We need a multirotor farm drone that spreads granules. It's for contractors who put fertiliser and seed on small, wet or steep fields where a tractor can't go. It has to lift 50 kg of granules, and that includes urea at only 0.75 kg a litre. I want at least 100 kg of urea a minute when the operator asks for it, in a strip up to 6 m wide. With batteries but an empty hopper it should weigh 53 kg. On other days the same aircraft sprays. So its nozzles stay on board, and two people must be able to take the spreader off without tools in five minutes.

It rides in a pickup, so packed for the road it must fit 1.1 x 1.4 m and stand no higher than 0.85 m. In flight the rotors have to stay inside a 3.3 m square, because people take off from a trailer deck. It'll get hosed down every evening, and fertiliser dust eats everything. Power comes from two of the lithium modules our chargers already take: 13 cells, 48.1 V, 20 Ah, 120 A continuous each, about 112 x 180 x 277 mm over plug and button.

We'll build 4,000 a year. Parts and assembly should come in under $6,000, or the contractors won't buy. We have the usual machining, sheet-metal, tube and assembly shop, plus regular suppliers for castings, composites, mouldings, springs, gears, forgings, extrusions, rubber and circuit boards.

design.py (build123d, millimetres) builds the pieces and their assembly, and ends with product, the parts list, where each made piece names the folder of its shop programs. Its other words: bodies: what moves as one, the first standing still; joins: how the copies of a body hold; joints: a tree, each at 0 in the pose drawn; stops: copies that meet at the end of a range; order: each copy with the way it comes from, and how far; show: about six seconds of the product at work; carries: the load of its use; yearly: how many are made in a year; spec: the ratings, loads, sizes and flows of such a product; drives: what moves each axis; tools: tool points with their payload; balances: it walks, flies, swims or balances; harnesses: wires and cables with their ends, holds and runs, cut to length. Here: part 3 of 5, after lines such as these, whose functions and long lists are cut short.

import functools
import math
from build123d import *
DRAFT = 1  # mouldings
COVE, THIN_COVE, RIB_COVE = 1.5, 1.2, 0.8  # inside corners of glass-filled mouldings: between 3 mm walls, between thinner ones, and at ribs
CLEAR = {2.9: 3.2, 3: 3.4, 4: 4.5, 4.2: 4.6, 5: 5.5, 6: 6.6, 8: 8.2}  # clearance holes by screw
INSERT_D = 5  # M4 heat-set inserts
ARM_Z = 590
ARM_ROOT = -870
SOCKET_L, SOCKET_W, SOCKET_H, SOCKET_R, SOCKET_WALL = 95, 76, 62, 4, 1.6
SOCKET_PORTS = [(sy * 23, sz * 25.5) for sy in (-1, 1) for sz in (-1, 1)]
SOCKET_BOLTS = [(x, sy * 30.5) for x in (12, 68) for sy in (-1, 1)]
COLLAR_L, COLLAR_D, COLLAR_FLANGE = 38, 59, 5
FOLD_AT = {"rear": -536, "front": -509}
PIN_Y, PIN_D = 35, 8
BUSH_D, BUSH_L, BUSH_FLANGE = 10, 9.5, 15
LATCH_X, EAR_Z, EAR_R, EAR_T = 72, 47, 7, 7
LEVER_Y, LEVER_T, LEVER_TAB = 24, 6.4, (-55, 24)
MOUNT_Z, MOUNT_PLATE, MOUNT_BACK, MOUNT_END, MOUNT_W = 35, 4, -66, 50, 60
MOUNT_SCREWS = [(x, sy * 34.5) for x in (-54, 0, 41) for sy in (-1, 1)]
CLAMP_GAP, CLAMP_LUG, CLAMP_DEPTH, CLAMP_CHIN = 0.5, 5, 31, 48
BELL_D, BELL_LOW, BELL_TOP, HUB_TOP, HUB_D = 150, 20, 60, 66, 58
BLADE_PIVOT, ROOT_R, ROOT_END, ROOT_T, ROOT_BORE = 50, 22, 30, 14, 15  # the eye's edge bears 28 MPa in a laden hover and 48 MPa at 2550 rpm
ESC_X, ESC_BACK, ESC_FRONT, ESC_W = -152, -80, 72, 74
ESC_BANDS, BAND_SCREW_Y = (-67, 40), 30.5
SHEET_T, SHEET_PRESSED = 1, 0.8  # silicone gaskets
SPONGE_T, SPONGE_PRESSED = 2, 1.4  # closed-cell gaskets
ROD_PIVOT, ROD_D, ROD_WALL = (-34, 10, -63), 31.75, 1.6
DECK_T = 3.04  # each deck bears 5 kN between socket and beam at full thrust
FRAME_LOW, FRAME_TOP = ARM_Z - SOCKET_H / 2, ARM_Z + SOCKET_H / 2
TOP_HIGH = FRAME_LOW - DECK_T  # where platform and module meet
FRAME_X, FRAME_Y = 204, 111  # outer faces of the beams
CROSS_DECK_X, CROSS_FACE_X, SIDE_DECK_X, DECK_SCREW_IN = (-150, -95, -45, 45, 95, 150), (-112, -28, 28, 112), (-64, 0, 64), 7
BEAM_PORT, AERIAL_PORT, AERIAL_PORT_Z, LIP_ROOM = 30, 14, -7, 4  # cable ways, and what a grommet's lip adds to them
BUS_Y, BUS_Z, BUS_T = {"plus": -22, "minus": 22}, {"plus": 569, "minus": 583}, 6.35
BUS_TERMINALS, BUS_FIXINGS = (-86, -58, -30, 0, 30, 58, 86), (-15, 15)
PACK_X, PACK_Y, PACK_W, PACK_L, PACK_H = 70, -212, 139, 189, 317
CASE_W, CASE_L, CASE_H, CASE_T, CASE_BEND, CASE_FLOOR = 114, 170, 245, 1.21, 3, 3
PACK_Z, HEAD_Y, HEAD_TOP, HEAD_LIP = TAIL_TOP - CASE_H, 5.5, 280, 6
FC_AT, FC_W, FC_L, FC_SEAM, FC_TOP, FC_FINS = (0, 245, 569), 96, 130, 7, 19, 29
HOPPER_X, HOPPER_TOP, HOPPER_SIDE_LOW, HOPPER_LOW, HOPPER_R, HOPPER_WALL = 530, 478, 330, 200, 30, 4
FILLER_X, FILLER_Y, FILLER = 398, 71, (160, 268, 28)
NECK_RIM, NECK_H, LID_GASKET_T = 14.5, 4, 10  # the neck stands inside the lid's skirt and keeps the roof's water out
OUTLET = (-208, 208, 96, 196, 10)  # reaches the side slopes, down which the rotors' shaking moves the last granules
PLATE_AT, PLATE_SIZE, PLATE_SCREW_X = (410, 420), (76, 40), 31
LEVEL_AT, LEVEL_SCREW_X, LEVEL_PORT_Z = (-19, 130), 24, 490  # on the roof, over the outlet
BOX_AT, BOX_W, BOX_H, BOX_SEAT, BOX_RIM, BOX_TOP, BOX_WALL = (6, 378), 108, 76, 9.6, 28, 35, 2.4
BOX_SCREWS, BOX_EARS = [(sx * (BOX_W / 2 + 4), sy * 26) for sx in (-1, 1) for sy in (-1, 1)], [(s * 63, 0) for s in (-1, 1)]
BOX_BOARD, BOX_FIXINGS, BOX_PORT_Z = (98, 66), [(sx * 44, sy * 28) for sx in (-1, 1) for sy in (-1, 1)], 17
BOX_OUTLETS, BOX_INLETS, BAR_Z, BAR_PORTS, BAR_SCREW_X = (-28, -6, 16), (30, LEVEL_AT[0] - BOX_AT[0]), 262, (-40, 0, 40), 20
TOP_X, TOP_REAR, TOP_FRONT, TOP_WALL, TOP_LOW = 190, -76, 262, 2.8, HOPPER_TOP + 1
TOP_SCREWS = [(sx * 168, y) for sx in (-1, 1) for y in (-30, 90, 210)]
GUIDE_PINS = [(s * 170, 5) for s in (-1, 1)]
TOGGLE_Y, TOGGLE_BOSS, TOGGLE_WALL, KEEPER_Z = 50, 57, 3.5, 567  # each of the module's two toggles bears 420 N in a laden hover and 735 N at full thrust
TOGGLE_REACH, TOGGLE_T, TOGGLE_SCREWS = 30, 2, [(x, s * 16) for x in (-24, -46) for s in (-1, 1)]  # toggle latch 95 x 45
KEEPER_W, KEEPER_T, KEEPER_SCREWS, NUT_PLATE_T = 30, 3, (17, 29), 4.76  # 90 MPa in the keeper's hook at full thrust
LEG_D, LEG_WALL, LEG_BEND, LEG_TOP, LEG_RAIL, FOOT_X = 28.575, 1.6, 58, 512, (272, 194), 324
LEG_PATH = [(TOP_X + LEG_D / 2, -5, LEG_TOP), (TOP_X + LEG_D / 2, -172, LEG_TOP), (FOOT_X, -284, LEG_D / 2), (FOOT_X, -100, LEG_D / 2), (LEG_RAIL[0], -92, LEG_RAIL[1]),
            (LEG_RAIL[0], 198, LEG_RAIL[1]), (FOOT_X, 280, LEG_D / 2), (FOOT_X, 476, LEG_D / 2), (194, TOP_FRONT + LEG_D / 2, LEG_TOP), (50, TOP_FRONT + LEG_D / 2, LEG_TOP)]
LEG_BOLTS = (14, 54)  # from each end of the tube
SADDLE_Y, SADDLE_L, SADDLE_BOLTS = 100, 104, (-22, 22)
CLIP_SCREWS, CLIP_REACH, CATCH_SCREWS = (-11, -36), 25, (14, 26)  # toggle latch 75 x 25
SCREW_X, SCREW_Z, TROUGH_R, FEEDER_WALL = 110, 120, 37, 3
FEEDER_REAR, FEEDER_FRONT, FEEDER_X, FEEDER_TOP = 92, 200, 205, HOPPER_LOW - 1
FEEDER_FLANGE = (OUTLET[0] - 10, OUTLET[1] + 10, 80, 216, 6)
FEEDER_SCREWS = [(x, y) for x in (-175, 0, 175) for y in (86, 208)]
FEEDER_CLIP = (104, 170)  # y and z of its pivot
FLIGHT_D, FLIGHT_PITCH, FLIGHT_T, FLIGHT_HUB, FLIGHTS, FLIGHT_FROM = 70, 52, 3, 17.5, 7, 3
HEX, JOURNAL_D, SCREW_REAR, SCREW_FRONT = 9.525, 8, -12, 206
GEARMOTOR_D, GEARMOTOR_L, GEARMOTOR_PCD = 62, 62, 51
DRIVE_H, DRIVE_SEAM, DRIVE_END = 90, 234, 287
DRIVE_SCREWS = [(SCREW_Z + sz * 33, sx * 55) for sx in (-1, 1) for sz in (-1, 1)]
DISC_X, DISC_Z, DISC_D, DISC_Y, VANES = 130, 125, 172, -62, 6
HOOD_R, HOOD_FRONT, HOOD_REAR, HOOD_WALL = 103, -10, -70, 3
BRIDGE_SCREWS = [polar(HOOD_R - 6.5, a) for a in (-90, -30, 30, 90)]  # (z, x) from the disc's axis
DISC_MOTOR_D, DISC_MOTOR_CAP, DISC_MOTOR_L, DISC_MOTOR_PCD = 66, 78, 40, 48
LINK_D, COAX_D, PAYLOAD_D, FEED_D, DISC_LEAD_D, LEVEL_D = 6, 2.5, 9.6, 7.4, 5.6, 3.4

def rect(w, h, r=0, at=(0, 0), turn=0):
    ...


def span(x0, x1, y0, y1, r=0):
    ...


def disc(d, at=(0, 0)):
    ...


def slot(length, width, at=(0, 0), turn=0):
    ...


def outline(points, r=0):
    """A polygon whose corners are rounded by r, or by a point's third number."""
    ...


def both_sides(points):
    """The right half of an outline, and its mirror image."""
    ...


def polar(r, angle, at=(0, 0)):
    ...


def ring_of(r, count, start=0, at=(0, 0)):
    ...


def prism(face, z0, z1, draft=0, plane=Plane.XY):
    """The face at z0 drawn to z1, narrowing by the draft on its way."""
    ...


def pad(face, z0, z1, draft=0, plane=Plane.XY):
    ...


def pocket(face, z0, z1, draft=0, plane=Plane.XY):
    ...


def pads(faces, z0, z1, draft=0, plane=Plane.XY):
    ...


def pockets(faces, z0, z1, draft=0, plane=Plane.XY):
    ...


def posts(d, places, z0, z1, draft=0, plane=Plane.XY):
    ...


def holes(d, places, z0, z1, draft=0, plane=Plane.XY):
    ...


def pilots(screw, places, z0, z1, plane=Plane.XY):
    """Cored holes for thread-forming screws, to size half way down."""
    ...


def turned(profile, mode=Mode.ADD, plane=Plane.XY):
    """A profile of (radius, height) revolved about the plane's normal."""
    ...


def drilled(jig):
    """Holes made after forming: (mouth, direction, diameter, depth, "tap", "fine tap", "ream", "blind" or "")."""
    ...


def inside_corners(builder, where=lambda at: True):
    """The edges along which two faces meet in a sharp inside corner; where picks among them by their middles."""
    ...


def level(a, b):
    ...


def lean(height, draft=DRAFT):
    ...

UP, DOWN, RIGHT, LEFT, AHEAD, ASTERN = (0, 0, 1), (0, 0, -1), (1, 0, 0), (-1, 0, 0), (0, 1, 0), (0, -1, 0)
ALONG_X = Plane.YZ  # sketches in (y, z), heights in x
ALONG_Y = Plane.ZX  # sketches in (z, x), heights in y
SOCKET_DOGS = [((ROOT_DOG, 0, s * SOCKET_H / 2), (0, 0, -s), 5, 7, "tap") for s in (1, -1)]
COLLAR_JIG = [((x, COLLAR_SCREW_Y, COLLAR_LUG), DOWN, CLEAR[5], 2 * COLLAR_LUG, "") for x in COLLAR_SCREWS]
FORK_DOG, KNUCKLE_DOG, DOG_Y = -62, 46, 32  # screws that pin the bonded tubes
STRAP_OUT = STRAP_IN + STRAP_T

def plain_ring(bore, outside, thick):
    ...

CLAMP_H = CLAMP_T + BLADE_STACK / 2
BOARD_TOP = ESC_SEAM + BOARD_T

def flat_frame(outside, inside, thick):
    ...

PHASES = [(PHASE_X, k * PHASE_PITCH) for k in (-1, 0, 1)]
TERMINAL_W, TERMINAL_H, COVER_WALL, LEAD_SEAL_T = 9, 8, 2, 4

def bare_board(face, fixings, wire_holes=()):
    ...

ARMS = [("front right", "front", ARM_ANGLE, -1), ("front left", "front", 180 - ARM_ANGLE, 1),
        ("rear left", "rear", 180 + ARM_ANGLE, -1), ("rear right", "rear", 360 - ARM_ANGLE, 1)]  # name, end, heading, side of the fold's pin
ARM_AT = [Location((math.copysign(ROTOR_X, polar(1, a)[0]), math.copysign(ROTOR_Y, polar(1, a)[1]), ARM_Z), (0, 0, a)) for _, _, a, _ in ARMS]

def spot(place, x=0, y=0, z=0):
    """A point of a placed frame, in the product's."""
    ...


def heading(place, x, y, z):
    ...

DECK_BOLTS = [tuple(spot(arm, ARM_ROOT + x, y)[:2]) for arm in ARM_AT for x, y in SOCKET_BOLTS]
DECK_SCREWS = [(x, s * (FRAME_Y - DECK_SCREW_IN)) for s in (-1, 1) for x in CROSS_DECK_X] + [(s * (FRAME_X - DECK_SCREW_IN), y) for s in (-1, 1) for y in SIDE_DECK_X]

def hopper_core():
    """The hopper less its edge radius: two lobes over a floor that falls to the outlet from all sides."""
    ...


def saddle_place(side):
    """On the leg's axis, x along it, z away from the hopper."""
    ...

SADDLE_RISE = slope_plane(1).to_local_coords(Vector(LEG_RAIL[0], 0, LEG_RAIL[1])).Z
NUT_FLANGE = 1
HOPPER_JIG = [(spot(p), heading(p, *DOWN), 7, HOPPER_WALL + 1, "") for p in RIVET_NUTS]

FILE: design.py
@functools.cache
def hopper_body(wall):
    tank = offset(hopper_core(), HOPPER_R - wall, mode=Mode.PRIVATE).solid()
    with BuildPart() as body:
        add(tank)
        pads([filler_plan(NECK_RIM - lean(wall, 22.5), (s * FILLER_X, FILLER_Y)) for s in (-1, 1)], HOPPER_TOP - wall, HOPPER_TOP + NECK_H - wall, 45)
    return body.solid()


def filler_plan(grow=0, at=(0, 0)):
    w, length, r = FILLER
    return rect(w + 2 * grow, length + 2 * grow, r + grow, at)


def make_hopper(raw=False):
    outside, room = hopper_body(0), hopper_body(HOPPER_WALL)
    with BuildPart() as hopper:
        add(outside)
        add(room, mode=Mode.SUBTRACT)
        if not raw:
            pockets([filler_plan(0, (s * FILLER_X, FILLER_Y)) for s in (-1, 1)], HOPPER_TOP + NECK_H + 1, HOPPER_TOP + NECK_H - HOPPER_WALL - 1)
            pocket(span(*OUTLET), HOPPER_LOW - 1, HOPPER_LOW + HOPPER_WALL + 1)
            drilled(HOPPER_JIG)
    return hopper.part


LID_HOOKS, LID_H, LID_TAB, LID_WALL = (-70, 70), 13, 137, 2.2
LID_CEILING, LID_BAR, LEAF_T, BARB = LID_H - LID_WALL, 2.5, 1.6, 1.6
LID_SCREW_X = 72  # close to the leaves, so that the gasket's push does not bend the bar and turn the barbs out
GATE_ROOM = 0.7  # pockets in the lid for the catches' gate marks, which stand up to 0.5 proud
LID_CATCH_JIG = [((s * LID_SCREW_X, 0, LID_CEILING - LID_BAR), UP, CLEAR[2.9], LID_BAR, "") for s in (-1, 1)]


def make_lid():
    """Its skirt stands on the roof round the neck, and two catches draw it onto its gasket."""
    end, ceiling, bosses = FILLER[1] / 2, LID_CEILING, [(at[0], y) for at, *_ in LID_CATCH_JIG for y in LID_HOOKS]
    with BuildPart() as lid:
        pad(filler_plan(18), 0, LID_H, 10)
        fillet(lid.edges().group_by(Axis.Z)[-1], 3)
        pad(rect(148, 2 * end + 106, 8), 0, LID_H - 4, 10)
        pad(span(0, LID_TAB, -110, 110, 4), 0, LID_WALL, DRAFT)
        pad(slot(212, 2.4, (LID_TAB - 2, 0), 90), LID_WALL, 5, 3)  # the tab's grip, with a lug at each end
        pads([slot(9, 2.4, (LID_TAB - 6, s * 106)) for s in (-1, 1)], 0, -9, DRAFT)
        pocket(filler_plan(15.8), 0, ceiling, 10)
        add(prism(rect(143.5, 2 * end + 101.5, 6), 0, ceiling - 4, 10) - prism(filler_plan(17.8), LID_H, 0, DRAFT), mode=Mode.SUBTRACT)
        add(prism(filler_plan(4.2), ceiling, ceiling - 4, DRAFT) - prism(filler_plan(2.8), ceiling - 4, ceiling, DRAFT))  # the gasket is stretched over this
        pads([rect(70, 2.4, 1, (0, s * (end - 1.6))) for s in (-1, 1)], ceiling, -4, 0.6)
        posts(7, bosses, LID_H, LID_H + 7, DRAFT)
        pilots(2.9, bosses, ceiling, ceiling + 7.6)
        holes(8, [(0, y) for y in LID_HOOKS], ceiling, ceiling + GATE_ROOM)
    return lid.part


def make_lid_catch(raw=False):
    """Snaps below the filler's edge at both ends. The barbs slope both ways, so they take up the wall's tolerance, and 60 N on the tab lifts the lid."""
    edge = FILLER[0] / 2  # the catch lies under the lid
    half = [(edge - 0.3, LID_CEILING, 1.5), (edge - 0.3, 0.2), (edge + BARB, -1.3, 0.8), (edge - 0.6, -9), (edge - 0.3 - LEAF_T, -9), (edge - 0.3 - LEAF_T, LID_CEILING - LID_BAR, 0.8)]
    with BuildPart() as catch:
        for s in (-1, 1):
            pad(outline(both_sides(half)), 0, s * 12, 0.6, Plane.XZ)
        if not raw:
            drilled(LID_CATCH_JIG)
    return catch.part


def make_lid_gasket():
    return flat_frame(filler_plan(10), filler_plan(3.7), LID_GASKET_T)


def make_rating_plate():
    with BuildPart() as plate:
        pad(rect(*PLATE_SIZE, 3), 0, CASE_T)
        holes(CLEAR[5], [(s * PLATE_SCREW_X, 0) for s in (-1, 1)], 0, CASE_T)
    return plate.part


def make_level_sensor():
    with BuildPart() as sensor:
        turned([(0, 0), (17, 0), (17, 16, 3), (0, 16)])
        pad(slot(2 * LEVEL_SCREW_X + 11, 12), 0, 2.5)
        holes(CLEAR[5], [(s * LEVEL_SCREW_X, 0) for s in (-1, 1)], 0, 3)
    return sensor.part


def make_junction_bar():
    with BuildPart() as bar:
        pad(rect(96, 26, 3), 0, 2.5)
        pad(span(-48, 48, -13, -6, 2), 0, 14)
        posts(15, [(8, x) for x in BAR_PORTS], -13, 20, 0, ALONG_Y)
        posts(9, [(8, x) for x in BAR_PORTS], 20, 26, 0, ALONG_Y)
        holes(CLEAR[5], [(s * BAR_SCREW_X, 0) for s in (-1, 1)], 0, 3)
    return bar.part


BOX_GROMMETS = {"Payload grommet": (PAYLOAD_D, 14, [(BOX_INLETS[0], 1)]), "Level grommet": (LEVEL_D, 7, [(BOX_INLETS[1], 1)]),
                "Feed grommet": (FEED_D, 12, [(BOX_OUTLETS[1], -1)]), "Disc grommet": (DISC_LEAD_D, 12, [(x, -1) for x in BOX_OUTLETS[::2]])}  # cable, hole, (x, wall)
BOX_JIG = [((x, s * BOX_H / 2, BOX_PORT_Z), (0, -s, 0), hole, 3, "") for _, hole, places in BOX_GROMMETS.values() for x, s in places]
BOX_SEAM = BOX_RIM + SPONGE_PRESSED


def box_plan(inset=0):
    return rect(BOX_W - 2 * inset, BOX_H - 2 * inset, 6 - inset)


def make_spreader_hub_base(raw=False):
    with BuildPart() as base:
        pad(box_plan(), 0, BOX_RIM, 0.6)
        pads([slot(24, 14, (x - math.copysign(5, x), y)) for x, y in BOX_EARS], 0, 2.5, DRAFT)
        pads([rect(5, 2.2, at=(x - math.copysign(3, x), y)) for x, y in BOX_SCREWS], 0, BOX_RIM, 0.6)
        posts(7, BOX_SCREWS, 0, BOX_SEAM, 0.6)  # set the gasket's squeeze
        pocket(box_plan(BOX_WALL), BOX_RIM, 2, 0.6)
        fillet(inside_corners(base, lambda at: level(at.Z, 2)), THIN_COVE)
        posts(6.6, BOX_FIXINGS, 2, BOX_SEAT, DRAFT)
        pilots(2.9, BOX_FIXINGS, BOX_SEAT, 1.5)
        pilots(2.9, BOX_SCREWS, BOX_SEAM, BOX_SEAM - 12)
        holes(3, BOX_SCREWS, 0, BOX_SEAM - 14, 0.6)
        holes(CLEAR[5], BOX_EARS, 0, 3)
        if not raw:
            drilled(BOX_JIG)
    return base.part


def make_spreader_hub_gasket():
    return flat_frame(box_plan(-0.4), box_plan(3.4), SPONGE_T)


def make_spreader_hub_cover():
    with BuildPart() as cover:
        pad(box_plan(0.3), BOX_SEAM, BOX_TOP, DRAFT)
        fillet(cover.edges().group_by(Axis.Z)[-1], 2)
        pads([slot(14, 7.4, (x - math.copysign(3.3, x), y)) for x, y in BOX_SCREWS], BOX_SEAM, BOX_SEAM + 3, DRAFT)
        pads([slot(44, 1.6, (x, 0), 90) for x in range(-30, 31, 12)], BOX_TOP, BOX_TOP + 1.5, 5)
        fillet(inside_corners(cover, lambda at: level(at.Z, BOX_TOP)), RIB_COVE)
        pocket(box_plan(BOX_WALL), BOX_SEAM, BOX_TOP - 2, DRAFT)
        fillet(inside_corners(cover, lambda at: level(at.Z, BOX_TOP - 2)), THIN_COVE)
        holes(CLEAR[2.9], BOX_SCREWS, BOX_SEAM, BOX_SEAM + 3)
    return cover.part


def make_spreader_board():
    return bare_board(rect(*BOX_BOARD, 2), BOX_FIXINGS)


# ---------------------------------------------------------------- module frame and legs

TOGGLE_Z = KEEPER_Z - TOGGLE_REACH
NUT_PLATE = (TOGGLE_SCREWS[-1][0] - 7, TOGGLE_SCREWS[0][0] + 7, -23, 23, 3)
NUT_PLATE_IN = TOGGLE_WALL + lean(TOP_HIGH - TOGGLE_Z - NUT_PLATE[0], 0.6)
REAR_LEG_BOLTS = [LEG_PATH[0][1] - d for d in LEG_BOLTS]
FRONT_LEG_BOLTS = [LEG_PATH[-1][0] + d for d in LEG_BOLTS]
TOP_WALL_AT_LEG = TOP_WALL + lean(TOP_HIGH - LEG_TOP + 4, 0.6)

def make_module_frame():
    """A deep ring between hopper and platform. Slides form its four outer faces."""
    floor, half = TOP_LOW + 3, TOGGLE_BOSS / 2
    with BuildPart() as frame:
        pad(span(-TOP_X, TOP_X, TOP_REAR, TOP_FRONT, 6), TOP_LOW, TOP_HIGH)
        pads([span(s * (TOP_X - 4), s * FRAME_X, TOGGLE_Y - half, TOGGLE_Y + half, 3.5) for s in (-1, 1)], TOP_LOW, TOP_HIGH)
        wall = TOP_X - TOP_WALL
        bay = [(wall, TOGGLE_Y - half + 3, 2), (FRAME_X - TOGGLE_WALL, TOGGLE_Y - half + 3, 2.5), (FRAME_X - TOGGLE_WALL, TOGGLE_Y + half - 3, 2.5), (wall, TOGGLE_Y + half - 3, 2)]
        pocket(outline(both_sides([(wall, TOP_REAR + TOP_WALL), *bay, (wall, TOP_FRONT - TOP_WALL)]), 4), TOP_HIGH, floor, 0.6)
        posts(16, GUIDE_PINS, floor, TOP_HIGH, 0.6)
        fillet(inside_corners(frame), COVE)
        for s in (-1, 1):
            pads([span(y - 1.6, y + 1.6, LEG_TOP - 20, LEG_TOP + 20) for y in (-67, -49, -29, -9)], s * TOP_X, s * (TOP_X + 11), DRAFT, ALONG_X)
            pads([span(LEG_TOP - 20, LEG_TOP + 20, s * x - 1.6, s * x + 1.6) for x in (53, 75, 93, 115)], TOP_FRONT, TOP_FRONT + 11, DRAFT, ALONG_Y)
        fillet(inside_corners(frame), RIB_COVE)
        holes(LEG_D, [(LEG_TOP, s * (TOP_X + LEG_D / 2 + 0.02)) for s in (-1, 1)], TOP_REAR, 0, 0, ALONG_Y)
        pocket(disc(LEG_D, (TOP_FRONT + LEG_D / 2 + 0.02, LEG_TOP)), -TOP_X, TOP_X, 0, ALONG_X)
        pockets([rect(12, 12, at=(s * FRAME_X, SIDE_DECK_X[-1])) for s in (-1, 1)], TOP_HIGH, TOP_HIGH - 4, 3)  # clears a deck screw
        pocket(span(36 - TOP_X, TOP_X - 36, TOP_REAR + 18, TOP_FRONT - 18, 20), TOP_LOW, floor)
        posts(10, GUIDE_PINS, TOP_HIGH, TOP_HIGH + 8, 6)
        holes(10, GUIDE_PINS, TOP_LOW, TOP_HIGH - 3, 0.6)
        holes(4.4, GUIDE_PINS, TOP_HIGH - 3, TOP_HIGH + 5, 3)
        holes(CLEAR[5], TOP_SCREWS, TOP_LOW, floor)
        for s in (-1, 1):
            holes(CLEAR[5], [(y, LEG_TOP) for y in REAR_LEG_BOLTS], s * TOP_X, s * (TOP_X - 4.5), 0, ALONG_X)
            holes(CLEAR[5], [(TOGGLE_Y + y, TOGGLE_Z + z) for z, y in TOGGLE_SCREWS], s * FRAME_X, s * (FRAME_X - 5), 0, ALONG_X)
        holes(CLEAR[5], [(LEG_TOP, s * x) for x in FRONT_LEG_BOLTS for s in (-1, 1)], TOP_FRONT, TOP_FRONT - 4.5, 0, ALONG_Y)
        holes(10, [(LEVEL_PORT_Z, LEVEL_AT[0])], TOP_REAR, TOP_REAR + 4.5, 0, ALONG_Y)
    return frame.part


def leg_jig(side):
    r = LEG_D / 2
    return ([((side * (TOP_X + LEG_D), y, LEG_TOP), (-side, 0, 0), CLEAR[5], LEG_D, "") for y in REAR_LEG_BOLTS]
            + [((side * x, TOP_FRONT + LEG_D, LEG_TOP), ASTERN, CLEAR[5], LEG_D, "") for x in FRONT_LEG_BOLTS]
            + [(spot(saddle_place(side), x, 0, r), heading(saddle_place(side), 0, 0, -1), CLEAR[5], LEG_D, "") for x in SADDLE_BOLTS])


def leg(side):
    """One tube: down to the rear foot, up over the discs' throw, down to the front foot, and up again."""
    points = [(side * x, y, z) for x, y, z in LEG_PATH]
    with BuildPart() as part:
        with BuildLine():
            path = FilletPolyline(*points, radius=LEG_BEND)
        with BuildSketch(Plane(points[0], z_dir=ASTERN)):
            Circle(LEG_D / 2)
            Circle(LEG_D / 2 - LEG_WALL, mode=Mode.SUBTRACT)
        sweep(path=path)
        drilled(leg_jig(side))
    return part.part


def make_right_leg():
    return leg(1)


def make_left_leg():
    return leg(-1)


PLUG_D, PLUG_L, PLUG_HEAD, PLUG_CAP = 25, 64, 28, 3
PLUG_JIG = [((PLUG_D / 2, 0, -d), LEFT, 6, PLUG_D, "") for d in LEG_BOLTS]


def make_leg_plug():
    """Shuts the tube and fills it under the bolts, which would crush it."""
    r, head = PLUG_D / 2, PLUG_HEAD / 2
    with BuildPart() as plug:
        turned([(0, PLUG_CAP), (head, PLUG_CAP), (head, 0), (r, 0), (r, 1 - PLUG_L), (r - 1, -PLUG_L), (0, -PLUG_L)])
        drilled(PLUG_JIG)
    return plug.part


def make_leg_saddle():
    bolts = [(x, 0) for x in SADDLE_BOLTS]
    with BuildPart() as saddle:
        pad(rect(SADDLE_L, 46, 6), -SADDLE_RISE, -1, DRAFT)
        pockets([span(a, b, -20, 20, 3) for a, b in ((-48.5, -34), (-31, -13), (-10, 10), (13, 31), (34, 48.5))], -1, 3.4 - SADDLE_RISE, DRAFT)
        fillet(inside_corners(saddle), COVE)
        pocket(disc(LEG_D), -SADDLE_L, SADDLE_L, 0, ALONG_X)
        holes(CLEAR[5], bolts, 0, -SADDLE_RISE)
        pocket(rect(SADDLE_L + 2, 11), -SADDLE_RISE, 1.1 - SADDLE_RISE)
    return saddle.part


CAP_SEAT = LEG_D / 2 + 3.6


def make_saddle_cap():
    bolts = [(x, 0) for x in SADDLE_BOLTS]
    with BuildPart() as cap:
        pad(rect(SADDLE_L - 1, 60), 0.3, 30, DRAFT)
        add(prism(disc(LEG_D + 6), -SADDLE_L, SADDLE_L, 0, ALONG_X), mode=Mode.INTERSECT)
        pad(rect(SADDLE_L - 0.6, 45, 5), 0.3, 3.3, DRAFT)
        posts(11, bolts, 10, CAP_SEAT, 3)
        pocket(disc(LEG_D), -SADDLE_L, SADDLE_L, 0, ALONG_X)
        holes(CLEAR[5], bolts, 0, 30)
    return cap.part


def make_nut_plate():
    """Spreads a toggle's pull behind the module frame's wall."""
    with BuildPart() as plate:
        pad(span(*NUT_PLATE), 0, NUT_PLATE_T)
        drilled(NUT_PLATE_JIG)
    return plate.part


NUT_PLATE_JIG = [((x, y, NUT_PLATE_T), DOWN, 5, NUT_PLATE_T + 2, "tap") for x, y in TOGGLE_SCREWS]
TOGGLE_PIVOT, BAIL_PIVOT, BAIL_D, BAIL_Y = (12, 0), (7, -11), 5, 20  # (z, x); the bail pulls 5 under the lever's pivot, past centre


def make_toggle_base():
    """Its sprung tongue hooks over the shut lever, and must be pushed back to open it."""
    with BuildPart() as base:
        pad(span(-40, 7, -8.3, 8.3, 2), 0, TOGGLE_T)
        pad(span(-53, -17, -22.5, 22.5, 4), 0, TOGGLE_T)
        for s in (-1, 1):
            pad(outline([(0, -6), (18, -6, 5.9), (18, 6, 5.9), (0, 6)]), s * 6.3, s * 8.3, 0, ALONG_Y)
        pad(disc(BAIL_D, TOGGLE_PIVOT), -11.5, 11.5, 0, ALONG_Y)
        pad(outline([(0, -40), (26, -40), (26, -38.5), (21.2, -35.5), (21.2, -38.5), (0, -38.5)]), -4, 4, 0, ALONG_Y)
        holes(5.3, TOGGLE_SCREWS, 0, TOGGLE_T)
    return base.part


def make_toggle_lever():
    with BuildPart() as lever:
        pad(outline([(2.5, 7.5, 6), (21, 7.5, 6), (21, -56), (18, -56), (2.5, -16)]), -10.5, 10.5, 0, ALONG_Y)
        pocket(span(-60, 9, -8.5, 8.5), 0, 19)
        pocket(span(-45, -38.3, -4.5, 4.5), 19, 21)
        holes(BAIL_D + 0.1, [TOGGLE_PIVOT, BAIL_PIVOT], -11, 11, 0, ALONG_Y)
    return lever.part


def make_toggle_bail():
    z, x = BAIL_PIVOT
    start, end = x - BAIL_D / 2 - 0.5, TOGGLE_REACH + BAIL_D / 2
    with BuildPart() as bail:
        with BuildLine():
            path = FilletPolyline((start, -BAIL_Y, z), (end, -BAIL_Y, z), (end, BAIL_Y, z), (start, BAIL_Y, z), radius=BAIL_Y - KEEPER_W / 2)
        with BuildSketch(Plane((start, -BAIL_Y, z), z_dir=RIGHT)):
            Circle(BAIL_D / 2)
        sweep(path=path)
        for s in (-1, 1):
            pad(disc(BAIL_D - 0.1, BAIL_PIVOT), s * 8.5, s * BAIL_Y, 0, ALONG_Y)
    return bail.part


def make_keeper():
    """The bail bears on the hook at x = 0."""
    t, lip = KEEPER_T, BAIL_PIVOT[0] + BAIL_D / 2 + 0.3
    with BuildPart() as keeper:
        pad(outline([(0, 36), (0, -t, t + 1), (lip + t, -t, t + 2), (lip + t, 6), (lip, 6), (lip, 0, 2), (t, 0, 1), (t, 36)]), -KEEPER_W / 2, KEEPER_W / 2, 0, ALONG_Y)
        holes(5.3, [(x, 0) for x in KEEPER_SCREWS], 0, t)
    return keeper.part


def make_clip_base():
    with BuildPart() as base:
        pad(span(-42, 5, -7.1, 7.1, 2), 0, 1.2)
        for s in (-1, 1):
            pad(outline([(0, -5), (13.4, -5, 4.9), (13.4, 5, 4.9), (0, 5)]), s * 5.9, s * 7.1, 0, ALONG_Y)
        pad(disc(3, (8.4, 0)), -9.2, 9.2, 0, ALONG_Y)
        holes(4.3, [(x, 0) for x in CLIP_SCREWS], 0, 2)
    return base.part


def make_clip_lever():
    with BuildPart() as lever:
        pad(outline([(2, 6.5, 5), (15, 6.5, 5), (15, -47), (13, -47), (2.5, -9)]), -8.5, 8.5, 0, ALONG_Y)
        pocket(span(-50, 9, -7.3, 7.3), 0, 13.8)
        holes(9, [(x, 0) for x in CLIP_SCREWS], 13, 16)
        holes(3.1, [(8.4, 0), (6, -7)], -9, 9, 0, ALONG_Y)
    return lever.part


def make_clip_bail():
    with BuildPart() as bail:
        with BuildLine():
            path = FilletPolyline((-8.5, -11, 6), (CLIP_REACH + 1.5, -11, 6), (CLIP_REACH + 1.5, 11, 6), (-8.5, 11, 6), radius=4)
        with BuildSketch(Plane((-8.5, -11, 6), z_dir=RIGHT)):
            Circle(1.5)
        sweep(path=path)
        for s in (-1, 1):
            pad(disc(2.9, (6, -7)), s * 7.3, s * 11, 0, ALONG_Y)
    return bail.part


def make_catch_plate():
    """The bail bears on the hook at x = 0."""
    with BuildPart() as catch:
        pad(outline([(0, 32), (0, -1.5, 2), (9.2, -1.5, 2.5), (9.2, 3), (7.7, 3), (7.7, 0, 1), (1.5, 0, 0.5), (1.5, 32)]), -6.5, 6.5, 0, ALONG_Y)
        holes(4.3, [(x, 0) for x in CATCH_SCREWS], 0, 2)
    return catch.part


# ---------------------------------------------------------------- feeder

SCREW_AXES = [(SCREW_Z, s * SCREW_X) for s in (1, -1)]  # (z, x)
GEARMOTOR_SCREWS = [at for axis in SCREW_AXES for at in ring_of(GEARMOTOR_PCD / 2, 4, 45, axis)]
OUTLET_SOCKET = 40  # deep enough to carry the overhung disc unit
GASKET_T = 1.5  # pressed to the height of the rivet nuts' flanges
SEAL_D, SEAL_W, SEAL_SPIGOT, OUTPUT_D, OUTLET_TUBE, END_WALL = 35, 7, 41, 20, 2 * TROUGH_R + 7, 2.6
SPIGOT_LEAD_INS = [prism(disc(SEAL_SPIGOT + 2, at), FEEDER_FRONT, FEEDER_FRONT - 1, 45, ALONG_Y) for at in SCREW_AXES]


def trough_section(grow):
    """Two round troughs under a funnel, with a ridge between them, in (z, x)."""
    r, mouth = TROUGH_R + grow, OUTLET[1] + 1.15 * grow
    half = [(FEEDER_TOP, mouth), (SCREW_Z + 12, SCREW_X + r + 1.2, 20), (SCREW_Z - r, SCREW_X + r - 0.5, r - 0.2), (SCREW_Z - r, SCREW_X - r + 0.5, r - 0.2), (SCREW_Z + 12, SCREW_X - r - 1.2, 20)]
    return outline(half + [(FEEDER_TOP - 4 - 1.3 * grow, 0, 6 - grow)] + [(p[0], -p[1], *p[2:]) for p in half[::-1]])


FEEDER_JIG = [((s * FEEDER_X, FEEDER_CLIP[0] - d, FEEDER_CLIP[1]), (-s, 0, 0), INSERT_D, 5, "") for s in (-1, 1) for d in CLIP_SCREWS]
CLIP_FACE = FEEDER_X - 0.15


def make_feeder_housing(raw=False):
    under = FEEDER_TOP - 3.5
    room = (prism(trough_section(0), 0, 300, 0, ALONG_Y) & prism(span(-300, 300, FEEDER_REAR + END_WALL, FEEDER_FRONT - END_WALL), FEEDER_TOP, 60, 0.6)).solid()
    with BuildPart() as feeder:
        pad(trough_section(FEEDER_WALL), FEEDER_REAR, FEEDER_FRONT, 0, ALONG_Y)
        pad(span(*FEEDER_FLANGE), FEEDER_TOP, under, DRAFT)
        fillet(inside_corners(feeder), COVE)
        for s in (-1, 1):
            pad(span(s * (FEEDER_X - 4.4), s * (FEEDER_X - 0.07), FEEDER_REAR + 1, FEEDER_FRONT - 1, 1), under, FEEDER_CLIP[1] - 16, 0.55)
            gusset = prism(outline([(under, s * 150), (under, s * (FEEDER_X - 2)), (FEEDER_CLIP[1] - 15, s * (FEEDER_X - 2)), (SCREW_Z, s * (SCREW_X + TROUGH_R + 2))]), 0, 300, 0, ALONG_Y)
            add([gusset & prism(span(s * 100, s * 250, y - 1.7, y + 1.7), under, SCREW_Z, 0.55) for y in (FEEDER_REAR + 6, 156, FEEDER_FRONT - 6)])
        fillet([edge for edge in inside_corners(feeder) if edge.length > 8], RIB_COVE)
        pads([span(x + u - 1.3, x + u + 1.3, FEEDER_REAR + 3, FEEDER_FRONT - 1) for _, x in SCREW_AXES for u in (-20, 20)], SCREW_Z - 25, SCREW_Z - TROUGH_R - 3, DRAFT)  # keel ribs
        fillet(inside_corners(feeder, lambda at: at.Z < SCREW_Z - 25), RIB_COVE)
        posts(OUTLET_TUBE + 7.2, SCREW_AXES, FEEDER_REAR + 3, FEEDER_REAR - OUTLET_SOCKET, 0.6, ALONG_Y)
        fillet(inside_corners(feeder, lambda at: level(at.Y, FEEDER_REAR) and SCREW_Z + TROUGH_R / 2 < at.Z < under - 2 * COVE), RIB_COVE)
        add(room.fillet(COVE, [edge for edge in room.edges() if edge.bounding_box().size.Y < END_WALL and not level((edge @ 0.5).Z, FEEDER_TOP)]), mode=Mode.SUBTRACT)
        holes(OUTLET_TUBE + 1.3, SCREW_AXES, FEEDER_REAR - OUTLET_SOCKET, FEEDER_REAR, 0.6, ALONG_Y)
        fillet([edge for edge in inside_corners(feeder) if edge.is_closed], RIB_COVE)
        holes(2 * TROUGH_R - 1, SCREW_AXES, FEEDER_REAR, FEEDER_REAR + 4.5, DRAFT, ALONG_Y)
        holes(SEAL_SPIGOT + 0.3, SCREW_AXES, FEEDER_FRONT, FEEDER_FRONT - 4, 0, ALONG_Y)
        add(SPIGOT_LEAD_INS, mode=Mode.SUBTRACT)
        holes(CLEAR[4], GEARMOTOR_SCREWS, FEEDER_FRONT, FEEDER_FRONT - 4, 0, ALONG_Y)
        holes(CLEAR[5], FEEDER_SCREWS, FEEDER_TOP, under)
        if not raw:
            drilled(FEEDER_JIG)
    return feeder.part


def make_feeder_gasket():
    with BuildPart() as gasket:
        pad(span(FEEDER_FLANGE[0], FEEDER_FLANGE[1], FEEDER_FLANGE[2] - 3, FEEDER_FLANGE[3] + 1, 6), 0, GASKET_T)
        pocket(span(*OUTLET), 0, GASKET_T)
        holes(10.5, FEEDER_SCREWS, 0, GASKET_T)
    return gasket.part


def make_screw_flight():
    """Half a turn of the feed screw; seven of them thread onto the hexagon shaft."""
    rise, r = FLIGHT_PITCH / 2, FLIGHT_HUB / 2
    slant = math.atan2(rise / 2 - 1.5, r)
    belt = Wire([Edge.make_ellipse(r / math.cos(slant), r, Plane((0, 0, rise / 2), x_dir=(math.cos(slant), 0, -math.sin(slant)), z_dir=(math.sin(slant), 0, math.cos(slant))))])
    with BuildPart() as flight:
        add(Solid.make_loft([Wire.make_circle(r - 0.35), belt, Wire.make_circle(r - 0.35, Plane.XY.offset(rise))], ruled=True))
        add(helical(span(r - 1.5, FLIGHT_D / 2, -FLIGHT_T / 2, FLIGHT_T / 2), 0.2))
        pocket(disc(FLIGHT_HUB + 0.4), -3, 0)
        pocket(disc(FLIGHT_HUB + 0.4), rise, rise + 3)
        for z in (0, rise):
            pocket(outline(ring_of((HEX + 0.35) / math.sqrt(3), 6)), z, rise / 2, 0.6)
    return flight.part


def helical(section, short=0):
    """A section in (radius, height) swept through half a turn of the screw, less so many degrees at each end."""
    path = Edge.make_helix(FLIGHT_PITCH, FLIGHT_PITCH * (180 - 2 * short) / 360, FLIGHT_D / 2)
    return Solid.sweep(section.moved(Plane.XZ.location), Wire([path]), is_frenet=True).moved(Location((0, 0, FLIGHT_PITCH * short / 360), (0, 0, short)))


SCREW_SHOULDER, END_FLOAT = -1.5, 1.5
SCREW_CLIPS = (FLIGHT_FROM - 1, FLIGHT_FROM + FLIGHTS * FLIGHT_PITCH / 2)  # grooves for DIN 6799, size 8


def make_screw_shaft():
    with BuildPart() as shaft:
        pad(outline(ring_of(HEX / math.sqrt(3), 6)), SCREW_REAR, SCREW_FRONT)
        r = JOURNAL_D / 2
        turned([(0, SCREW_REAR), (r - 1, SCREW_REAR), (r, SCREW_REAR + 1), (r, SCREW_SHOULDER), (6, SCREW_SHOULDER), (6, SCREW_FRONT - 2), (4, SCREW_FRONT), (0, SCREW_FRONT)], Mode.INTERSECT)
        for z in SCREW_CLIPS:
            turned([(4, z - 0.02), (7, z - 0.02), (7, z + 1.03), (4, z + 1.03)], Mode.SUBTRACT)
    return shaft.part


DRIVE_PORT, DRIVE_PORT_D = (SCREW_Z + 10, 0), 22  # passes the feed lead's plug


def drive_plan(inset=0):
    return slot(2 * SCREW_X + DRIVE_H - 2 * inset, DRIVE_H - 2 * inset, (SCREW_Z, 0), 90)


def make_drive_case():
    floor = FEEDER_FRONT + 3
    with BuildPart() as case:
        pad(drive_plan(), DRIVE_SEAM, FEEDER_FRONT, DRAFT, ALONG_Y)
        pad(drive_plan(-1.5), DRIVE_SEAM, DRIVE_SEAM - 3, DRAFT, ALONG_Y)
        fillet(inside_corners(case), RIB_COVE)
        pads([rect(DRIVE_H + 2.8, 3.2, at=(SCREW_Z, x)) for x in (-90, -30, 30, 90)], DRIVE_SEAM - 3, FEEDER_FRONT, DRAFT, ALONG_Y)
        pocket(drive_plan(2.4), DRIVE_SEAM, floor, DRAFT, ALONG_Y)
        fillet(inside_corners(case, lambda at: level(at.Y, floor)), COVE)
        posts(9.4, DRIVE_SCREWS, floor, DRIVE_SEAM, 0.6, ALONG_Y)
        fillet(inside_corners(case, lambda at: level(at.Y, floor)), RIB_COVE)
        pilots(4.2, DRIVE_SCREWS, DRIVE_SEAM, DRIVE_SEAM - 15, ALONG_Y)
        holes(5, DRIVE_SCREWS, FEEDER_FRONT, DRIVE_SEAM - 18, DRAFT, ALONG_Y)
        posts(SEAL_SPIGOT, SCREW_AXES, FEEDER_FRONT, FEEDER_FRONT - SEAL_W, DRAFT, ALONG_Y)
        fillet(inside_corners(case, lambda at: level(at.Y, FEEDER_FRONT)), RIB_COVE)
        holes(SEAL_D, SCREW_AXES, FEEDER_FRONT - SEAL_W, FEEDER_FRONT, 0, ALONG_Y)
        fillet(inside_corners(case, lambda at: level(at.Y, FEEDER_FRONT)), 0.5)  # the seal's seat, to DIN 3760
        holes(OUTPUT_D + 6.2, SCREW_AXES, FEEDER_FRONT, floor, 0, ALONG_Y)
        holes(CLEAR[4], GEARMOTOR_SCREWS, FEEDER_FRONT, floor, 0, ALONG_Y)
        holes(DRIVE_PORT_D, [DRIVE_PORT], FEEDER_FRONT, floor, 0, ALONG_Y)
    return case.part


def make_drive_cover():
    def cup(wall):
        solid = prism(drive_plan(wall), DRIVE_SEAM, DRIVE_END - wall, 1.5, ALONG_Y)
        return solid.fillet(12 - wall, solid.edges().group_by(Axis.Y)[-1])
    with BuildPart() as cover:
        add(cup(0))
        pad(drive_plan(-1.5), DRIVE_SEAM, DRIVE_SEAM + 3, DRAFT, ALONG_Y)
        fillet(inside_corners(cover), THIN_COVE)
        add(cup(2.4) - [prism(disc(15, at), DRIVE_END, DRIVE_SEAM, 0.6, ALONG_Y) for at in DRIVE_SCREWS], mode=Mode.SUBTRACT)
        fillet(inside_corners(cover), 0.5)  # small, or the wall behind the wells sinks
        holes(10.4, DRIVE_SCREWS, DRIVE_END, DRIVE_SEAM + 2.5, 0.6, ALONG_Y)
        holes(CLEAR[4.2], DRIVE_SCREWS, DRIVE_SEAM, DRIVE_SEAM + 3, 0, ALONG_Y)
    return cover.part


GEARMOTOR_TAPS = [((x, y, 0), UP, 4, 10, "tap") for x, y in ring_of(GEARMOTOR_PCD / 2, 4, 45)]


FEED_SOCKETS, FEED_MOUTH, DISC_SOCKET = [(42, 10), (42, -10)], GEARMOTOR_D / 2 + 1, (DISC_MOTOR_CAP / 2 + 1, -22)  # M12 power sockets


def make_feed_motor():
    """Supply and bus come in by one socket and go on by the other."""
    r = GEARMOTOR_D / 2
    with BuildPart() as motor:
        turned([(OUTPUT_D / 2 + 0.05, -2.8), (OUTPUT_D / 2 + 3, -2.8), (OUTPUT_D / 2 + 3, 0), (r, 0), (r, 28), (r - 3, 30), (r - 3, 48), (r, 49), (r, GEARMOTOR_L - 5), (0, GEARMOTOR_L - 5), (0, 16), (OUTPUT_D / 2 + 0.05, 16)])
        pads([rect(2, 2 * math.sqrt(r * r - x * x) - 6, at=(x, 0)) for x in range(-24, 25, 6)], GEARMOTOR_L - 5, GEARMOTOR_L)
        posts(12, FEED_SOCKETS, 0, FEED_MOUTH, 0, ALONG_Y)
        drilled(GEARMOTOR_TAPS)
    return motor.part


def make_feed_motor_output():
    with BuildPart() as output:
        pad(disc(OUTPUT_D), -14, 16)
        pocket(outline(ring_of((HEX + 0.1) / math.sqrt(3), 6)), -14, SCREW_FRONT - FEEDER_FRONT - 3)
    return output.part


# ---------------------------------------------------------------- discs; these pieces lie about the disc's axis

def hood_jig(side):
    return [((side * (FEEDER_X - DISC_X + 1), FEEDER_CLIP[0] - CLIP_REACH - d, FEEDER_CLIP[1] - DISC_Z), (-side, 0, 0), INSERT_D, 6, "") for d in CATCH_SCREWS]


def outlet_bore(side):
    return prism(disc(2 * TROUGH_R + 2.8, (SCREW_Z - DISC_Z, side * (SCREW_X - DISC_X))), FEEDER_REAR, HOOD_FRONT - HOOD_WALL, 0.55, ALONG_Y)


def disc_hood(side, raw):
    """The screw's outlet tube, the hood over the disc, and the arm that the feeder's clip pulls on."""
    screw = (SCREW_Z - DISC_Z, side * (SCREW_X - DISC_X))
    inside, arm_z, arm_x = HOOD_FRONT - HOOD_WALL, FEEDER_CLIP[1] - DISC_Z, CLIP_FACE - DISC_X + 0.55
    with BuildPart() as hood:
        pad(disc(2 * HOOD_R), HOOD_FRONT, HOOD_REAR, 0.6, ALONG_Y)
        pocket(disc(2 * HOOD_R - 5.8), HOOD_REAR, inside, 0.6, ALONG_Y)
        posts(9.6, BRIDGE_SCREWS, inside, HOOD_REAR, 0.55, ALONG_Y)
        pad(disc(OUTLET_TUBE + 2 * lean(FEEDER_REAR - HOOD_FRONT, 0.55), screw), HOOD_FRONT, FEEDER_REAR, 0.55, ALONG_Y)
        fillet(hood.edges().group_by(Axis.Y)[-1], RIB_COVE)  # leads into the feeder's socket
        fillet(inside_corners(hood), COVE)
        pocket(span(-200, -28, -200, 200), HOOD_REAR, inside, 12, ALONG_Y)
        pocket(span(-200, -58, -200, 200), HOOD_REAR, HOOD_FRONT, DRAFT, ALONG_Y)
        arm_end = FEEDER_CLIP[0] - CLIP_REACH
        pad(span(arm_z - 13, arm_z + 13, side * (arm_x - 4.4), side * arm_x), HOOD_FRONT, FEEDER_REAR + 1, 0.55, ALONG_Y)  # the clip draws this against the feeder
        pads([span(arm_z + s * 9.4, arm_z + s * 13, side * (arm_x - 16), side * (arm_x - 1)) for s in (-1, 1)], HOOD_FRONT, arm_end - 1, 0.55, ALONG_Y)
        fillet(inside_corners(hood, lambda at: HOOD_FRONT - 0.1 < at.Y < arm_end - 2 and (level(at.Y, HOOD_FRONT) or abs(at.Z - arm_z) < 11)), RIB_COVE)
        add(outlet_bore(side), mode=Mode.SUBTRACT)
        pad(rect(2 * TROUGH_R + 4, 3.4, at=screw), inside, SCREW_SHOULDER - END_FLOAT - 0.8, DRAFT, ALONG_Y)  # spoke and bearing for the screw's end
        pad(disc(15, screw), inside, SCREW_SHOULDER - END_FLOAT, DRAFT, ALONG_Y)
        pocket(disc(JOURNAL_D + 0.25, screw), inside, 0, 0, ALONG_Y)
        pilots(4.2, BRIDGE_SCREWS, HOOD_REAR, HOOD_REAR + 26, ALONG_Y)
        holes(4.6, BRIDGE_SCREWS, HOOD_FRONT, HOOD_REAR + 28, 0.6, ALONG_Y)
        if not raw:
            drilled(hood_jig(side))
    return hood.part


def make_right_disc_hood(raw=False):
    return disc_hood(1, raw)


def make_left_disc_hood(raw=False):
    return disc_hood(-1, raw)


BRIDGE_BACK = HOOD_REAR - 3


def make_disc_bridge():
    with BuildSketch() as plan:
        Circle(HOOD_R - 0.6)
        add(outline([(-14, -120), (-14, -72, 40), (-56, -22, 40), (-56, 22, 40), (-14, 72, 40), (-14, 120), (120, 120), (120, -120)]), mode=Mode.INTERSECT)
    with BuildPart() as bridge:
        pad(plan.face(), HOOD_REAR, BRIDGE_BACK, 0, ALONG_Y)
        pad(disc(DISC_MOTOR_D + 7), BRIDGE_BACK, BRIDGE_BACK - 14, DRAFT, ALONG_Y)
        ribs = [prism(rect(54, 2.6, at=polar(61, a), turn=a), BRIDGE_BACK, BRIDGE_BACK - 13, DRAFT, ALONG_Y) for a in (-78, -45, 0, 45, 78)]
        cone = prism(disc(2 * HOOD_R - 16), BRIDGE_BACK, BRIDGE_BACK - 13, 77, ALONG_Y)
        add([rib & cone for rib in ribs])
        pocket(disc(DISC_MOTOR_D + 0.8), BRIDGE_BACK - 14, BRIDGE_BACK, DRAFT, ALONG_Y)
        fillet(inside_corners(bridge, lambda at: at.Y > BRIDGE_BACK - 12), THIN_COVE)
        pocket(disc(22), HOOD_REAR, BRIDGE_BACK, 0, ALONG_Y)
        holes(CLEAR[4], ring_of(DISC_MOTOR_PCD / 2, 4, 45), HOOD_REAR, BRIDGE_BACK, 0, ALONG_Y)
        holes(CLEAR[4.2], BRIDGE_SCREWS, HOOD_REAR, BRIDGE_BACK, 0, ALONG_Y)
        pockets([rect(7, 11, 2, (-42, s * 15)) for s in (-1, 1)], HOOD_REAR, BRIDGE_BACK, 0, ALONG_Y)  # drains
    return bridge.part


DISC_SHAFT, DISC_FLAT, DISC_HUB = 10, 4, 14


def d_section(play=0):
    return (disc(DISC_SHAFT + 2 * play) & span(-9, DISC_FLAT + play, -9, 9)).face()


def make_spreading_disc():
    """z runs forward from its back."""
    with BuildPart() as spreader:
        pad(disc(DISC_D), 0, 3, DRAFT)
        pad(d_section(3), 3, DISC_HUB, DRAFT)
        for a in range(0, 360, 360 // VANES):
            side = outline([(6, 0), (6, 8), (24, 8), (58, 42, 4), (DISC_D / 2 - 2, 42, 4), (DISC_D / 2 - 0.5, 0)])
            add((prism(side, -3, 3, 0, Plane.XZ) & prism(span(0, DISC_D, -1.9, 1.9), 3, 45, 0.8)).rotate(Axis.Z, a))
        pocket(d_section(0.04), 0, DISC_HUB)
    return spreader.part


DISC_MOTOR_TAPS = [((x, y, 0), DOWN, 4, 9, "tap") for x, y in ring_of(DISC_MOTOR_PCD / 2, 4, 45)]


def make_disc_motor():
    """z runs forward from its face, x up."""
    r, cap, end = DISC_MOTOR_D / 2, DISC_MOTOR_CAP / 2, -DISC_MOTOR_L
    with BuildPart() as motor:
        turned([(7.05, 0), (r - 1, 0), (r, -1), (r, end + 12), (cap, end + 10), (cap, end, 3), (0, end), (0, -20), (7.05, -20)])
        turned([(0, end), (11, end), (11, end - 12), (8, end - 14), (8, end - 28), (5.5, end - 30), (5.5, end - 46, 2), (0, end - 46)], plane=Plane((6, 0, 0)))  # breather
        pad(disc(12, (0, DISC_SOCKET[1])), r - 2, DISC_SOCKET[0], 0, ALONG_X)
        drilled(DISC_MOTOR_TAPS)
    return motor.part


DISC_SEAT = DISC_Y - BRIDGE_BACK
DISC_SHAFT_TAP = [((0, 0, DISC_SEAT + DISC_HUB - 0.2), DOWN, 5, 13, "tap")]


def make_disc_motor_shaft():
    with BuildPart() as shaft:
        pad(disc(14), -20, DISC_SEAT)
        pad(d_section(), DISC_SEAT, DISC_SEAT + DISC_HUB - 0.2)
        drilled(DISC_SHAFT_TAP)
    return shaft.part


# ---------------------------------------------------------------- standard parts

HEADS = {"ISO4762": {3: (5.5, 3), 4: (7, 4), 5: (8.5, 5), 6: (10, 6)}, "ISO7380": {3: (5.7, 1.65), 4: (7.6, 2.2), 5: (9.5, 2.75), 8: (14, 4.4)}, "TAPPING": {2.9: (5.5, 2.4), 4.2: (8, 3.5)}}
NUTS = {4: (7, 3.2, 5), 5: (8, 4.7, 6.2), 8: (13, 6.8, 9.2)}


@functools.cache
def make_screw(name):
    standard, size = name.split()
    d, length = map(float, size.lstrip("M").split("x"))
    across, high = HEADS[standard][d]
    with BuildPart() as screw:
        tip = (0.1 * d, 0.8 * d) if standard == "TAPPING" else (0.38 * d, 0.12 * d)
        turned([(0, -length), (tip[0], -length), (d / 2, tip[1] - length), (d / 2, 0), (across / 2, 0), (across / 2, high, 0.3 if standard == "ISO4762" else 0.65 * high), (0, high)])
        pocket(outline(ring_of(0.36 * d, 6)), high, 0.4 * high)
    return screw.part


@functools.cache
def make_lock_nut(d):
    flats, high, overall = NUTS[d]
    with BuildPart() as nut:
        pad(outline(ring_of(flats / math.sqrt(3), 6)), 0, high)
        pad(disc(0.92 * flats), high, overall)
        pocket(disc(d), 0, overall)
    return nut.part


def make_e_clip(groove, outside, thick):
    with BuildPart() as clip:
        add(plain_ring(groove, outside, thick))
        pocket(span(0, outside, -0.4 * groove, 0.4 * groove), 0, thick)
    return clip.part


EXTERNAL_CIRCLIP_T = 1.2  # ring thickness
EXTERNAL_CIRCLIP_LUG = 4  # height of the lugs, across the ring
EXTERNAL_CIRCLIP_B = 2.6  # ring's width opposite the gap
EXTERNAL_CIRCLIP_HOLE = 2  # plier holes
EXTERNAL_CIRCLIP_WIDE = 4  # width of a lug, along the ring
EXTERNAL_CIRCLIP_GROOVE = 19  # groove diameter
EXTERNAL_CIRCLIP_GAP = 3.6  # gap between the lugs, fitted


def make_external_circlip_ring():
    inner = EXTERNAL_CIRCLIP_GROOVE / 2  # it sits on the groove's floor
    across = EXTERNAL_CIRCLIP_GAP / 2 + EXTERNAL_CIRCLIP_WIDE / 2  # from the middle to a plier hole
    with BuildPart() as ring:
        with BuildSketch() as flat:
            with Locations((0, 0.2 * EXTERNAL_CIRCLIP_B)):
                Circle(inner + 0.8 * EXTERNAL_CIRCLIP_B)  # off centre: the ring thins towards its lugs
            with Locations((-across, -0.6 * inner), (across, -0.6 * inner)):
                Rectangle(EXTERNAL_CIRCLIP_WIDE, inner + EXTERNAL_CIRCLIP_LUG, align=(Align.CENTER, Align.MAX))
            Circle(inner + EXTERNAL_CIRCLIP_LUG, mode=Mode.INTERSECT)
            Circle(inner, mode=Mode.SUBTRACT)
            Rectangle(EXTERNAL_CIRCLIP_GAP, inner + 2 * EXTERNAL_CIRCLIP_LUG, align=(Align.CENTER, Align.MAX), mode=Mode.SUBTRACT)
            fillet(flat.vertices(), 0.15 * EXTERNAL_CIRCLIP_B)
            down = math.sqrt((inner + EXTERNAL_CIRCLIP_LUG - EXTERNAL_CIRCLIP_HOLE) ** 2 - across**2)
            with Locations((-across, -down), (across, -down)):
                Circle(EXTERNAL_CIRCLIP_HOLE / 2, mode=Mode.SUBTRACT)  # for the pliers
        extrude(amount=EXTERNAL_CIRCLIP_T)
    return ring.part


SHAFT_SEAL_D = 20  # shaft diameter
SHAFT_SEAL_OD = 35  # outer diameter, of the housing's bore
SHAFT_SEAL_W = 7  # width
SHAFT_SEAL_DUST = 1  # dust lips: 0 for type A, 1 for type AS


def make_shaft_seal_seal():
    r, h, w = SHAFT_SEAL_D / 2, (SHAFT_SEAL_OD - SHAFT_SEAL_D) / 2, SHAFT_SEAL_W  # h is the room between shaft and housing
    ring = [(0.93, 0), (1, 0.1), (1, 0.9), (0.93, 1), (0.76, 1), (0.72, 0.95), (0.72, 0.28)]
    # the lip touches the shaft at 0.72 of the width: steep (45 deg) on the oil side, shallow (25 deg) on the air side
    lip = [(0.3, 0.28), (0.25, 0.42), (0.3, 0.56), (0.3, 0.76), (0.36, 0.8), (0.36, 0.88), (0.3, 0.95), (0.23, 0.95), (0, 0.72), (0.205, 0.28), (0.22, 0)]
    with BuildPart() as seal:
        with BuildSketch(Plane.XZ):
            with BuildLine():
                Polyline(*[(r + a * h, b * w) for a, b in ring], *[(r + a * w, b * w) for a, b in lip], close=True)
            make_face()
            with Locations((r + 0.34 * w, 0.66 * w)):
                Circle(0.07 * w)  # the garter spring, in its groove, a little to the air side of the edge
            if SHAFT_SEAL_DUST:
                with BuildLine():
                    Polyline(*[(r + a * w, b * w) for a, b in [(0.25, 0.02), (0.25, 0.2), (0, 0.1), (0, 0.04)]], close=True)
                make_face()
        revolve(axis=Axis.Z)
    return seal.part


def make_rivet_nut():
    # once set, its shank bulges behind the wall
    with BuildPart() as nut:
        turned([(2.5, NUT_FLANGE), (5, NUT_FLANGE), (5, 0), (3.5, 0), (3.5, -12), (2.5, -12)])
    return nut.part


def make_insert():
    with BuildPart() as insert:
        turned([(2, 0), (INSERT_D / 2, 0), (INSERT_D / 2, -4), (2, -4)])
    return insert.part


def make_disc_spring():
    """DIN 2093 A 16, pressed from its free height of 1.25."""
    with BuildPart() as spring:
        turned([(8, 0), (8, 0.9), (4.1, 1), (4.1, 0.1)])
    return spring.part


def make_hinge_bush():
    with BuildPart() as bush:
        turned([(PIN_D / 2, 1), (BUSH_FLANGE / 2, 1), (BUSH_FLANGE / 2, 0), (BUSH_D / 2, 0), (BUSH_D / 2, 1 - BUSH_L), (PIN_D / 2, 1 - BUSH_L)])
    return bush.part


# ---------------------------------------------------------------- places

HERE = Location()


def facing(at, way, frame=HERE):
    """A fastener's place: its bearing face at a point, its head toward way."""
    return frame * Plane(tuple(at), z_dir=way).location


def at_mouths(jig, lift=0, frame=HERE):
    return [facing(Vector(at) - Vector(along) * lift, -Vector(along), frame) for at, along, *_ in jig]


def flat(points, z, way=UP, frame=HERE):
    return [facing((x, y, z), way, frame) for x, y in points]


def upright(points, y, way, frame=HERE):
    return [facing((x, y, z), way, frame) for z, x in points]


OVER = Rot(180, 0, 0)
ROTOR_ANGLES, SPIN = (115, 103, 42, 135), (-1, 1, -1, 1)
HANDS = [hand for *_, hand in ARMS]
ROOTS = [arm * Pos(ARM_ROOT, 0, 0) for arm in ARM_AT]
COLLARS = [root * Pos(SOCKET_L, 0, 0) * Rot(90 - 90 * hand, 0, 0) for root, hand in zip(ROOTS, HANDS)]
STATIONS = [arm * Pos(FOLD_AT[end], 0, 0) for arm, (_, end, _, _) in zip(ARM_AT, ARMS)]
FOLDS = [station * Rot(90 - 90 * hand, 0, 0) for station, hand in zip(STATIONS, HANDS)]
PINS = [station * Pos(0, hand * PIN_Y, 0) for station, hand in zip(STATIONS, HANDS)]
LATCHES = [station * Pos(LATCH_X, 0, 0) * Rot(0, 0, 90 - 90 * hand) * ALONG_X.location for station, hand in zip(STATIONS, HANDS)]
STRAP_EYES = [(0, -EAR_Z), (LEVER_Y, EAR_Z)]
MOTORS = [arm * Pos(0, 0, MOUNT_Z) for arm in ARM_AT]
BELLS = [Location(motor.position, (0, 0, angle)) for motor, angle in zip(MOTORS, ROTOR_ANGLES)]
HUBS = [bell * Pos(0, 0, HUB_TOP + CLAMP_H) for bell in BELLS]
BLADES = [hub * Rot(0, 0, a) * Pos(BLADE_PIVOT, 0, 0) for hub in HUBS for a in (0, 180)]
ESCS = [arm * Pos(ESC_X, 0, 0) for arm in ARM_AT]

BANDS = [esc * Pos(x, 0, 0) * Rot(0, 0, 90 + 90 * hand * (-1 if end == "rear" and x > 0 else 1)) for esc, (_, end, _, hand) in zip(ESCS, ARMS) for x in ESC_BANDS]
AUX_SIDES = [int((hand > 0) == (end == "rear")) for _, end, _, hand in ARMS]
REAR_ARMS = list(zip(ARM_AT, HANDS))[2:]
RODS = [arm * Plane((ROD_PIVOT[0], hand * ROD_PIVOT[1], ROD_PIVOT[2]), x_dir=UP, z_dir=LEFT).location for arm, hand in REAR_ARMS]
CROSS_BEAMS = [Rot(0, 0, a) * Pos(0, FRAME_Y, ARM_Z) for a in (0, 180)]
SIDE_BEAMS = [Pos(0, 0, ARM_Z) * Rot(0, a, 0) * Rot(0, 0, -90) * Pos(0, FRAME_X, 0) for a in (0, 180)]
BUSBARS = [Pos(0, BUS_Y[pole], BUS_Z[pole]) for pole in BUS_Y]
PACKS = [Pos(s * PACK_X, PACK_Y, PACK_Z) for s in (1, -1)]
FC_PLACE, DECK_TOP = Pos(*FC_AT), FRAME_TOP + DECK_T
AERIALS = [root * Pos(SOCKET_BOLTS[2][0], 0, SOCKET_H / 2 + DECK_T) for root in ROOTS[:2]]
TOGGLES = [Plane((s * FRAME_X, TOGGLE_Y, TOGGLE_Z), x_dir=UP, z_dir=(s, 0, 0)).location for s in (1, -1)]
CLIPS = [Plane((s * CLIP_FACE, *FEEDER_CLIP), x_dir=ASTERN, z_dir=(s, 0, 0)).location for s in (1, -1)]
BAY_PORTS = {"link": facing((-PACK_X, FRAME_Y, ARM_Z), ASTERN), "front": facing((PACK_X, FRAME_Y, ARM_Z), ASTERN), "rear": facing((0, -FRAME_Y, ARM_Z + AERIAL_PORT_Z), AHEAD)}
LIDS = [Location((s * FILLER_X, FILLER_Y, HOPPER_TOP), (0, 0, 90 - 90 * s)) for s in (1, -1)]
LID_CATCHES = [lid * Pos(0, y, 0) for lid in LIDS for y in LID_HOOKS]
FEEDS = [Plane((x, 0, z), x_dir=UP, z_dir=AHEAD).location for z, x in SCREW_AXES]
FEED_MOTORS = [feed * Location((0, 0, FEEDER_FRONT + 3), (0, 0, a)) for feed, a in zip(FEEDS, (180, 0))]
SPREADERS = [Pos(s * DISC_X, 0, DISC_Z) for s in (1, -1)]
DISC_MOTORS = [place * ALONG_Y.offset(BRIDGE_BACK).location for place in SPREADERS]
LEG_ENDS = [Plane((s * x, y, z), x_dir=bolt, z_dir=way).location for s in (1, -1) for (x, y, z), way, bolt in ((LEG_PATH[0], AHEAD, RIGHT), (LEG_PATH[-1], (-s, 0, 0), AHEAD))]
LUG_T, LUG_WASHER = 2.4, (5.3, 11, 1.2)  # a tube lug's palm, and a DIN 6796 washer pressed flat on it
PHASE_LUGS = [p for esc in ESCS for p in flat(PHASES, BOARD_TOP + TERMINAL_H + LUG_T, UP, esc)]
BUS_LUGS = [facing((x, 0, BUS_T + LUG_T), UP, place) for place in BUSBARS for x in BUS_TERMINALS]
SHEET_SUNK, SPONGE_SUNK = (SHEET_T - SHEET_PRESSED) / 2, (SPONGE_T - SPONGE_PRESSED) / 2  # gaskets are drawn free, into both faces

# Machine screws without a lock nut are bought with a locking patch to DIN 267-28, which is not drawn
SCREWS = {
    "Socket bolt": ("ISO4762 M5x80", [facing((x, y, DECK_TOP + 2.5 * (k in (2, 3, 6, 7))), UP) for k, (x, y) in enumerate(DECK_BOLTS)]),
    "Lower deck screw": ("ISO7380 M5x12", flat(DECK_SCREWS, TOP_HIGH, DOWN)),
    "Upper deck screw": ("ISO7380 M5x12", flat(DECK_SCREWS, DECK_TOP)),
    "Collar screw": ("ISO4762 M5x20", [facing((COLLAR_FLANGE, y, z), RIGHT, collar) for collar in COLLARS for y, z in SOCKET_PORTS]),
    "Collar clamp screw": ("ISO4762 M5x30", [p for collar in COLLARS for p in at_mouths(COLLAR_JIG, -0.05, collar)]),
    "Root dog screw": ("ISO7380 M5x12", [p for root in ROOTS for p in at_mouths(SOCKET_DOGS, DECK_T, root)]),
    "Fork dog screw": ("ISO7380 M5x8", [facing((FORK_DOG, DOG_Y, 0), AHEAD, fold) for fold in FOLDS]),
    "Knuckle dog screw": ("ISO7380 M5x8", [facing((KNUCKLE_DOG, DOG_Y, 0), AHEAD, fold) for fold in FOLDS]),
    "Latch screw": ("ISO7380 M5x25", [p for latch in LATCHES for p in flat(STRAP_EYES, STRAP_OUT, UP, latch)]),
    "Mount screw": ("ISO4762 M5x16", [p for arm in ARM_AT for p in flat(MOUNT_SCREWS, -CLAMP_GAP - CLAMP_LUG, DOWN, arm)]),
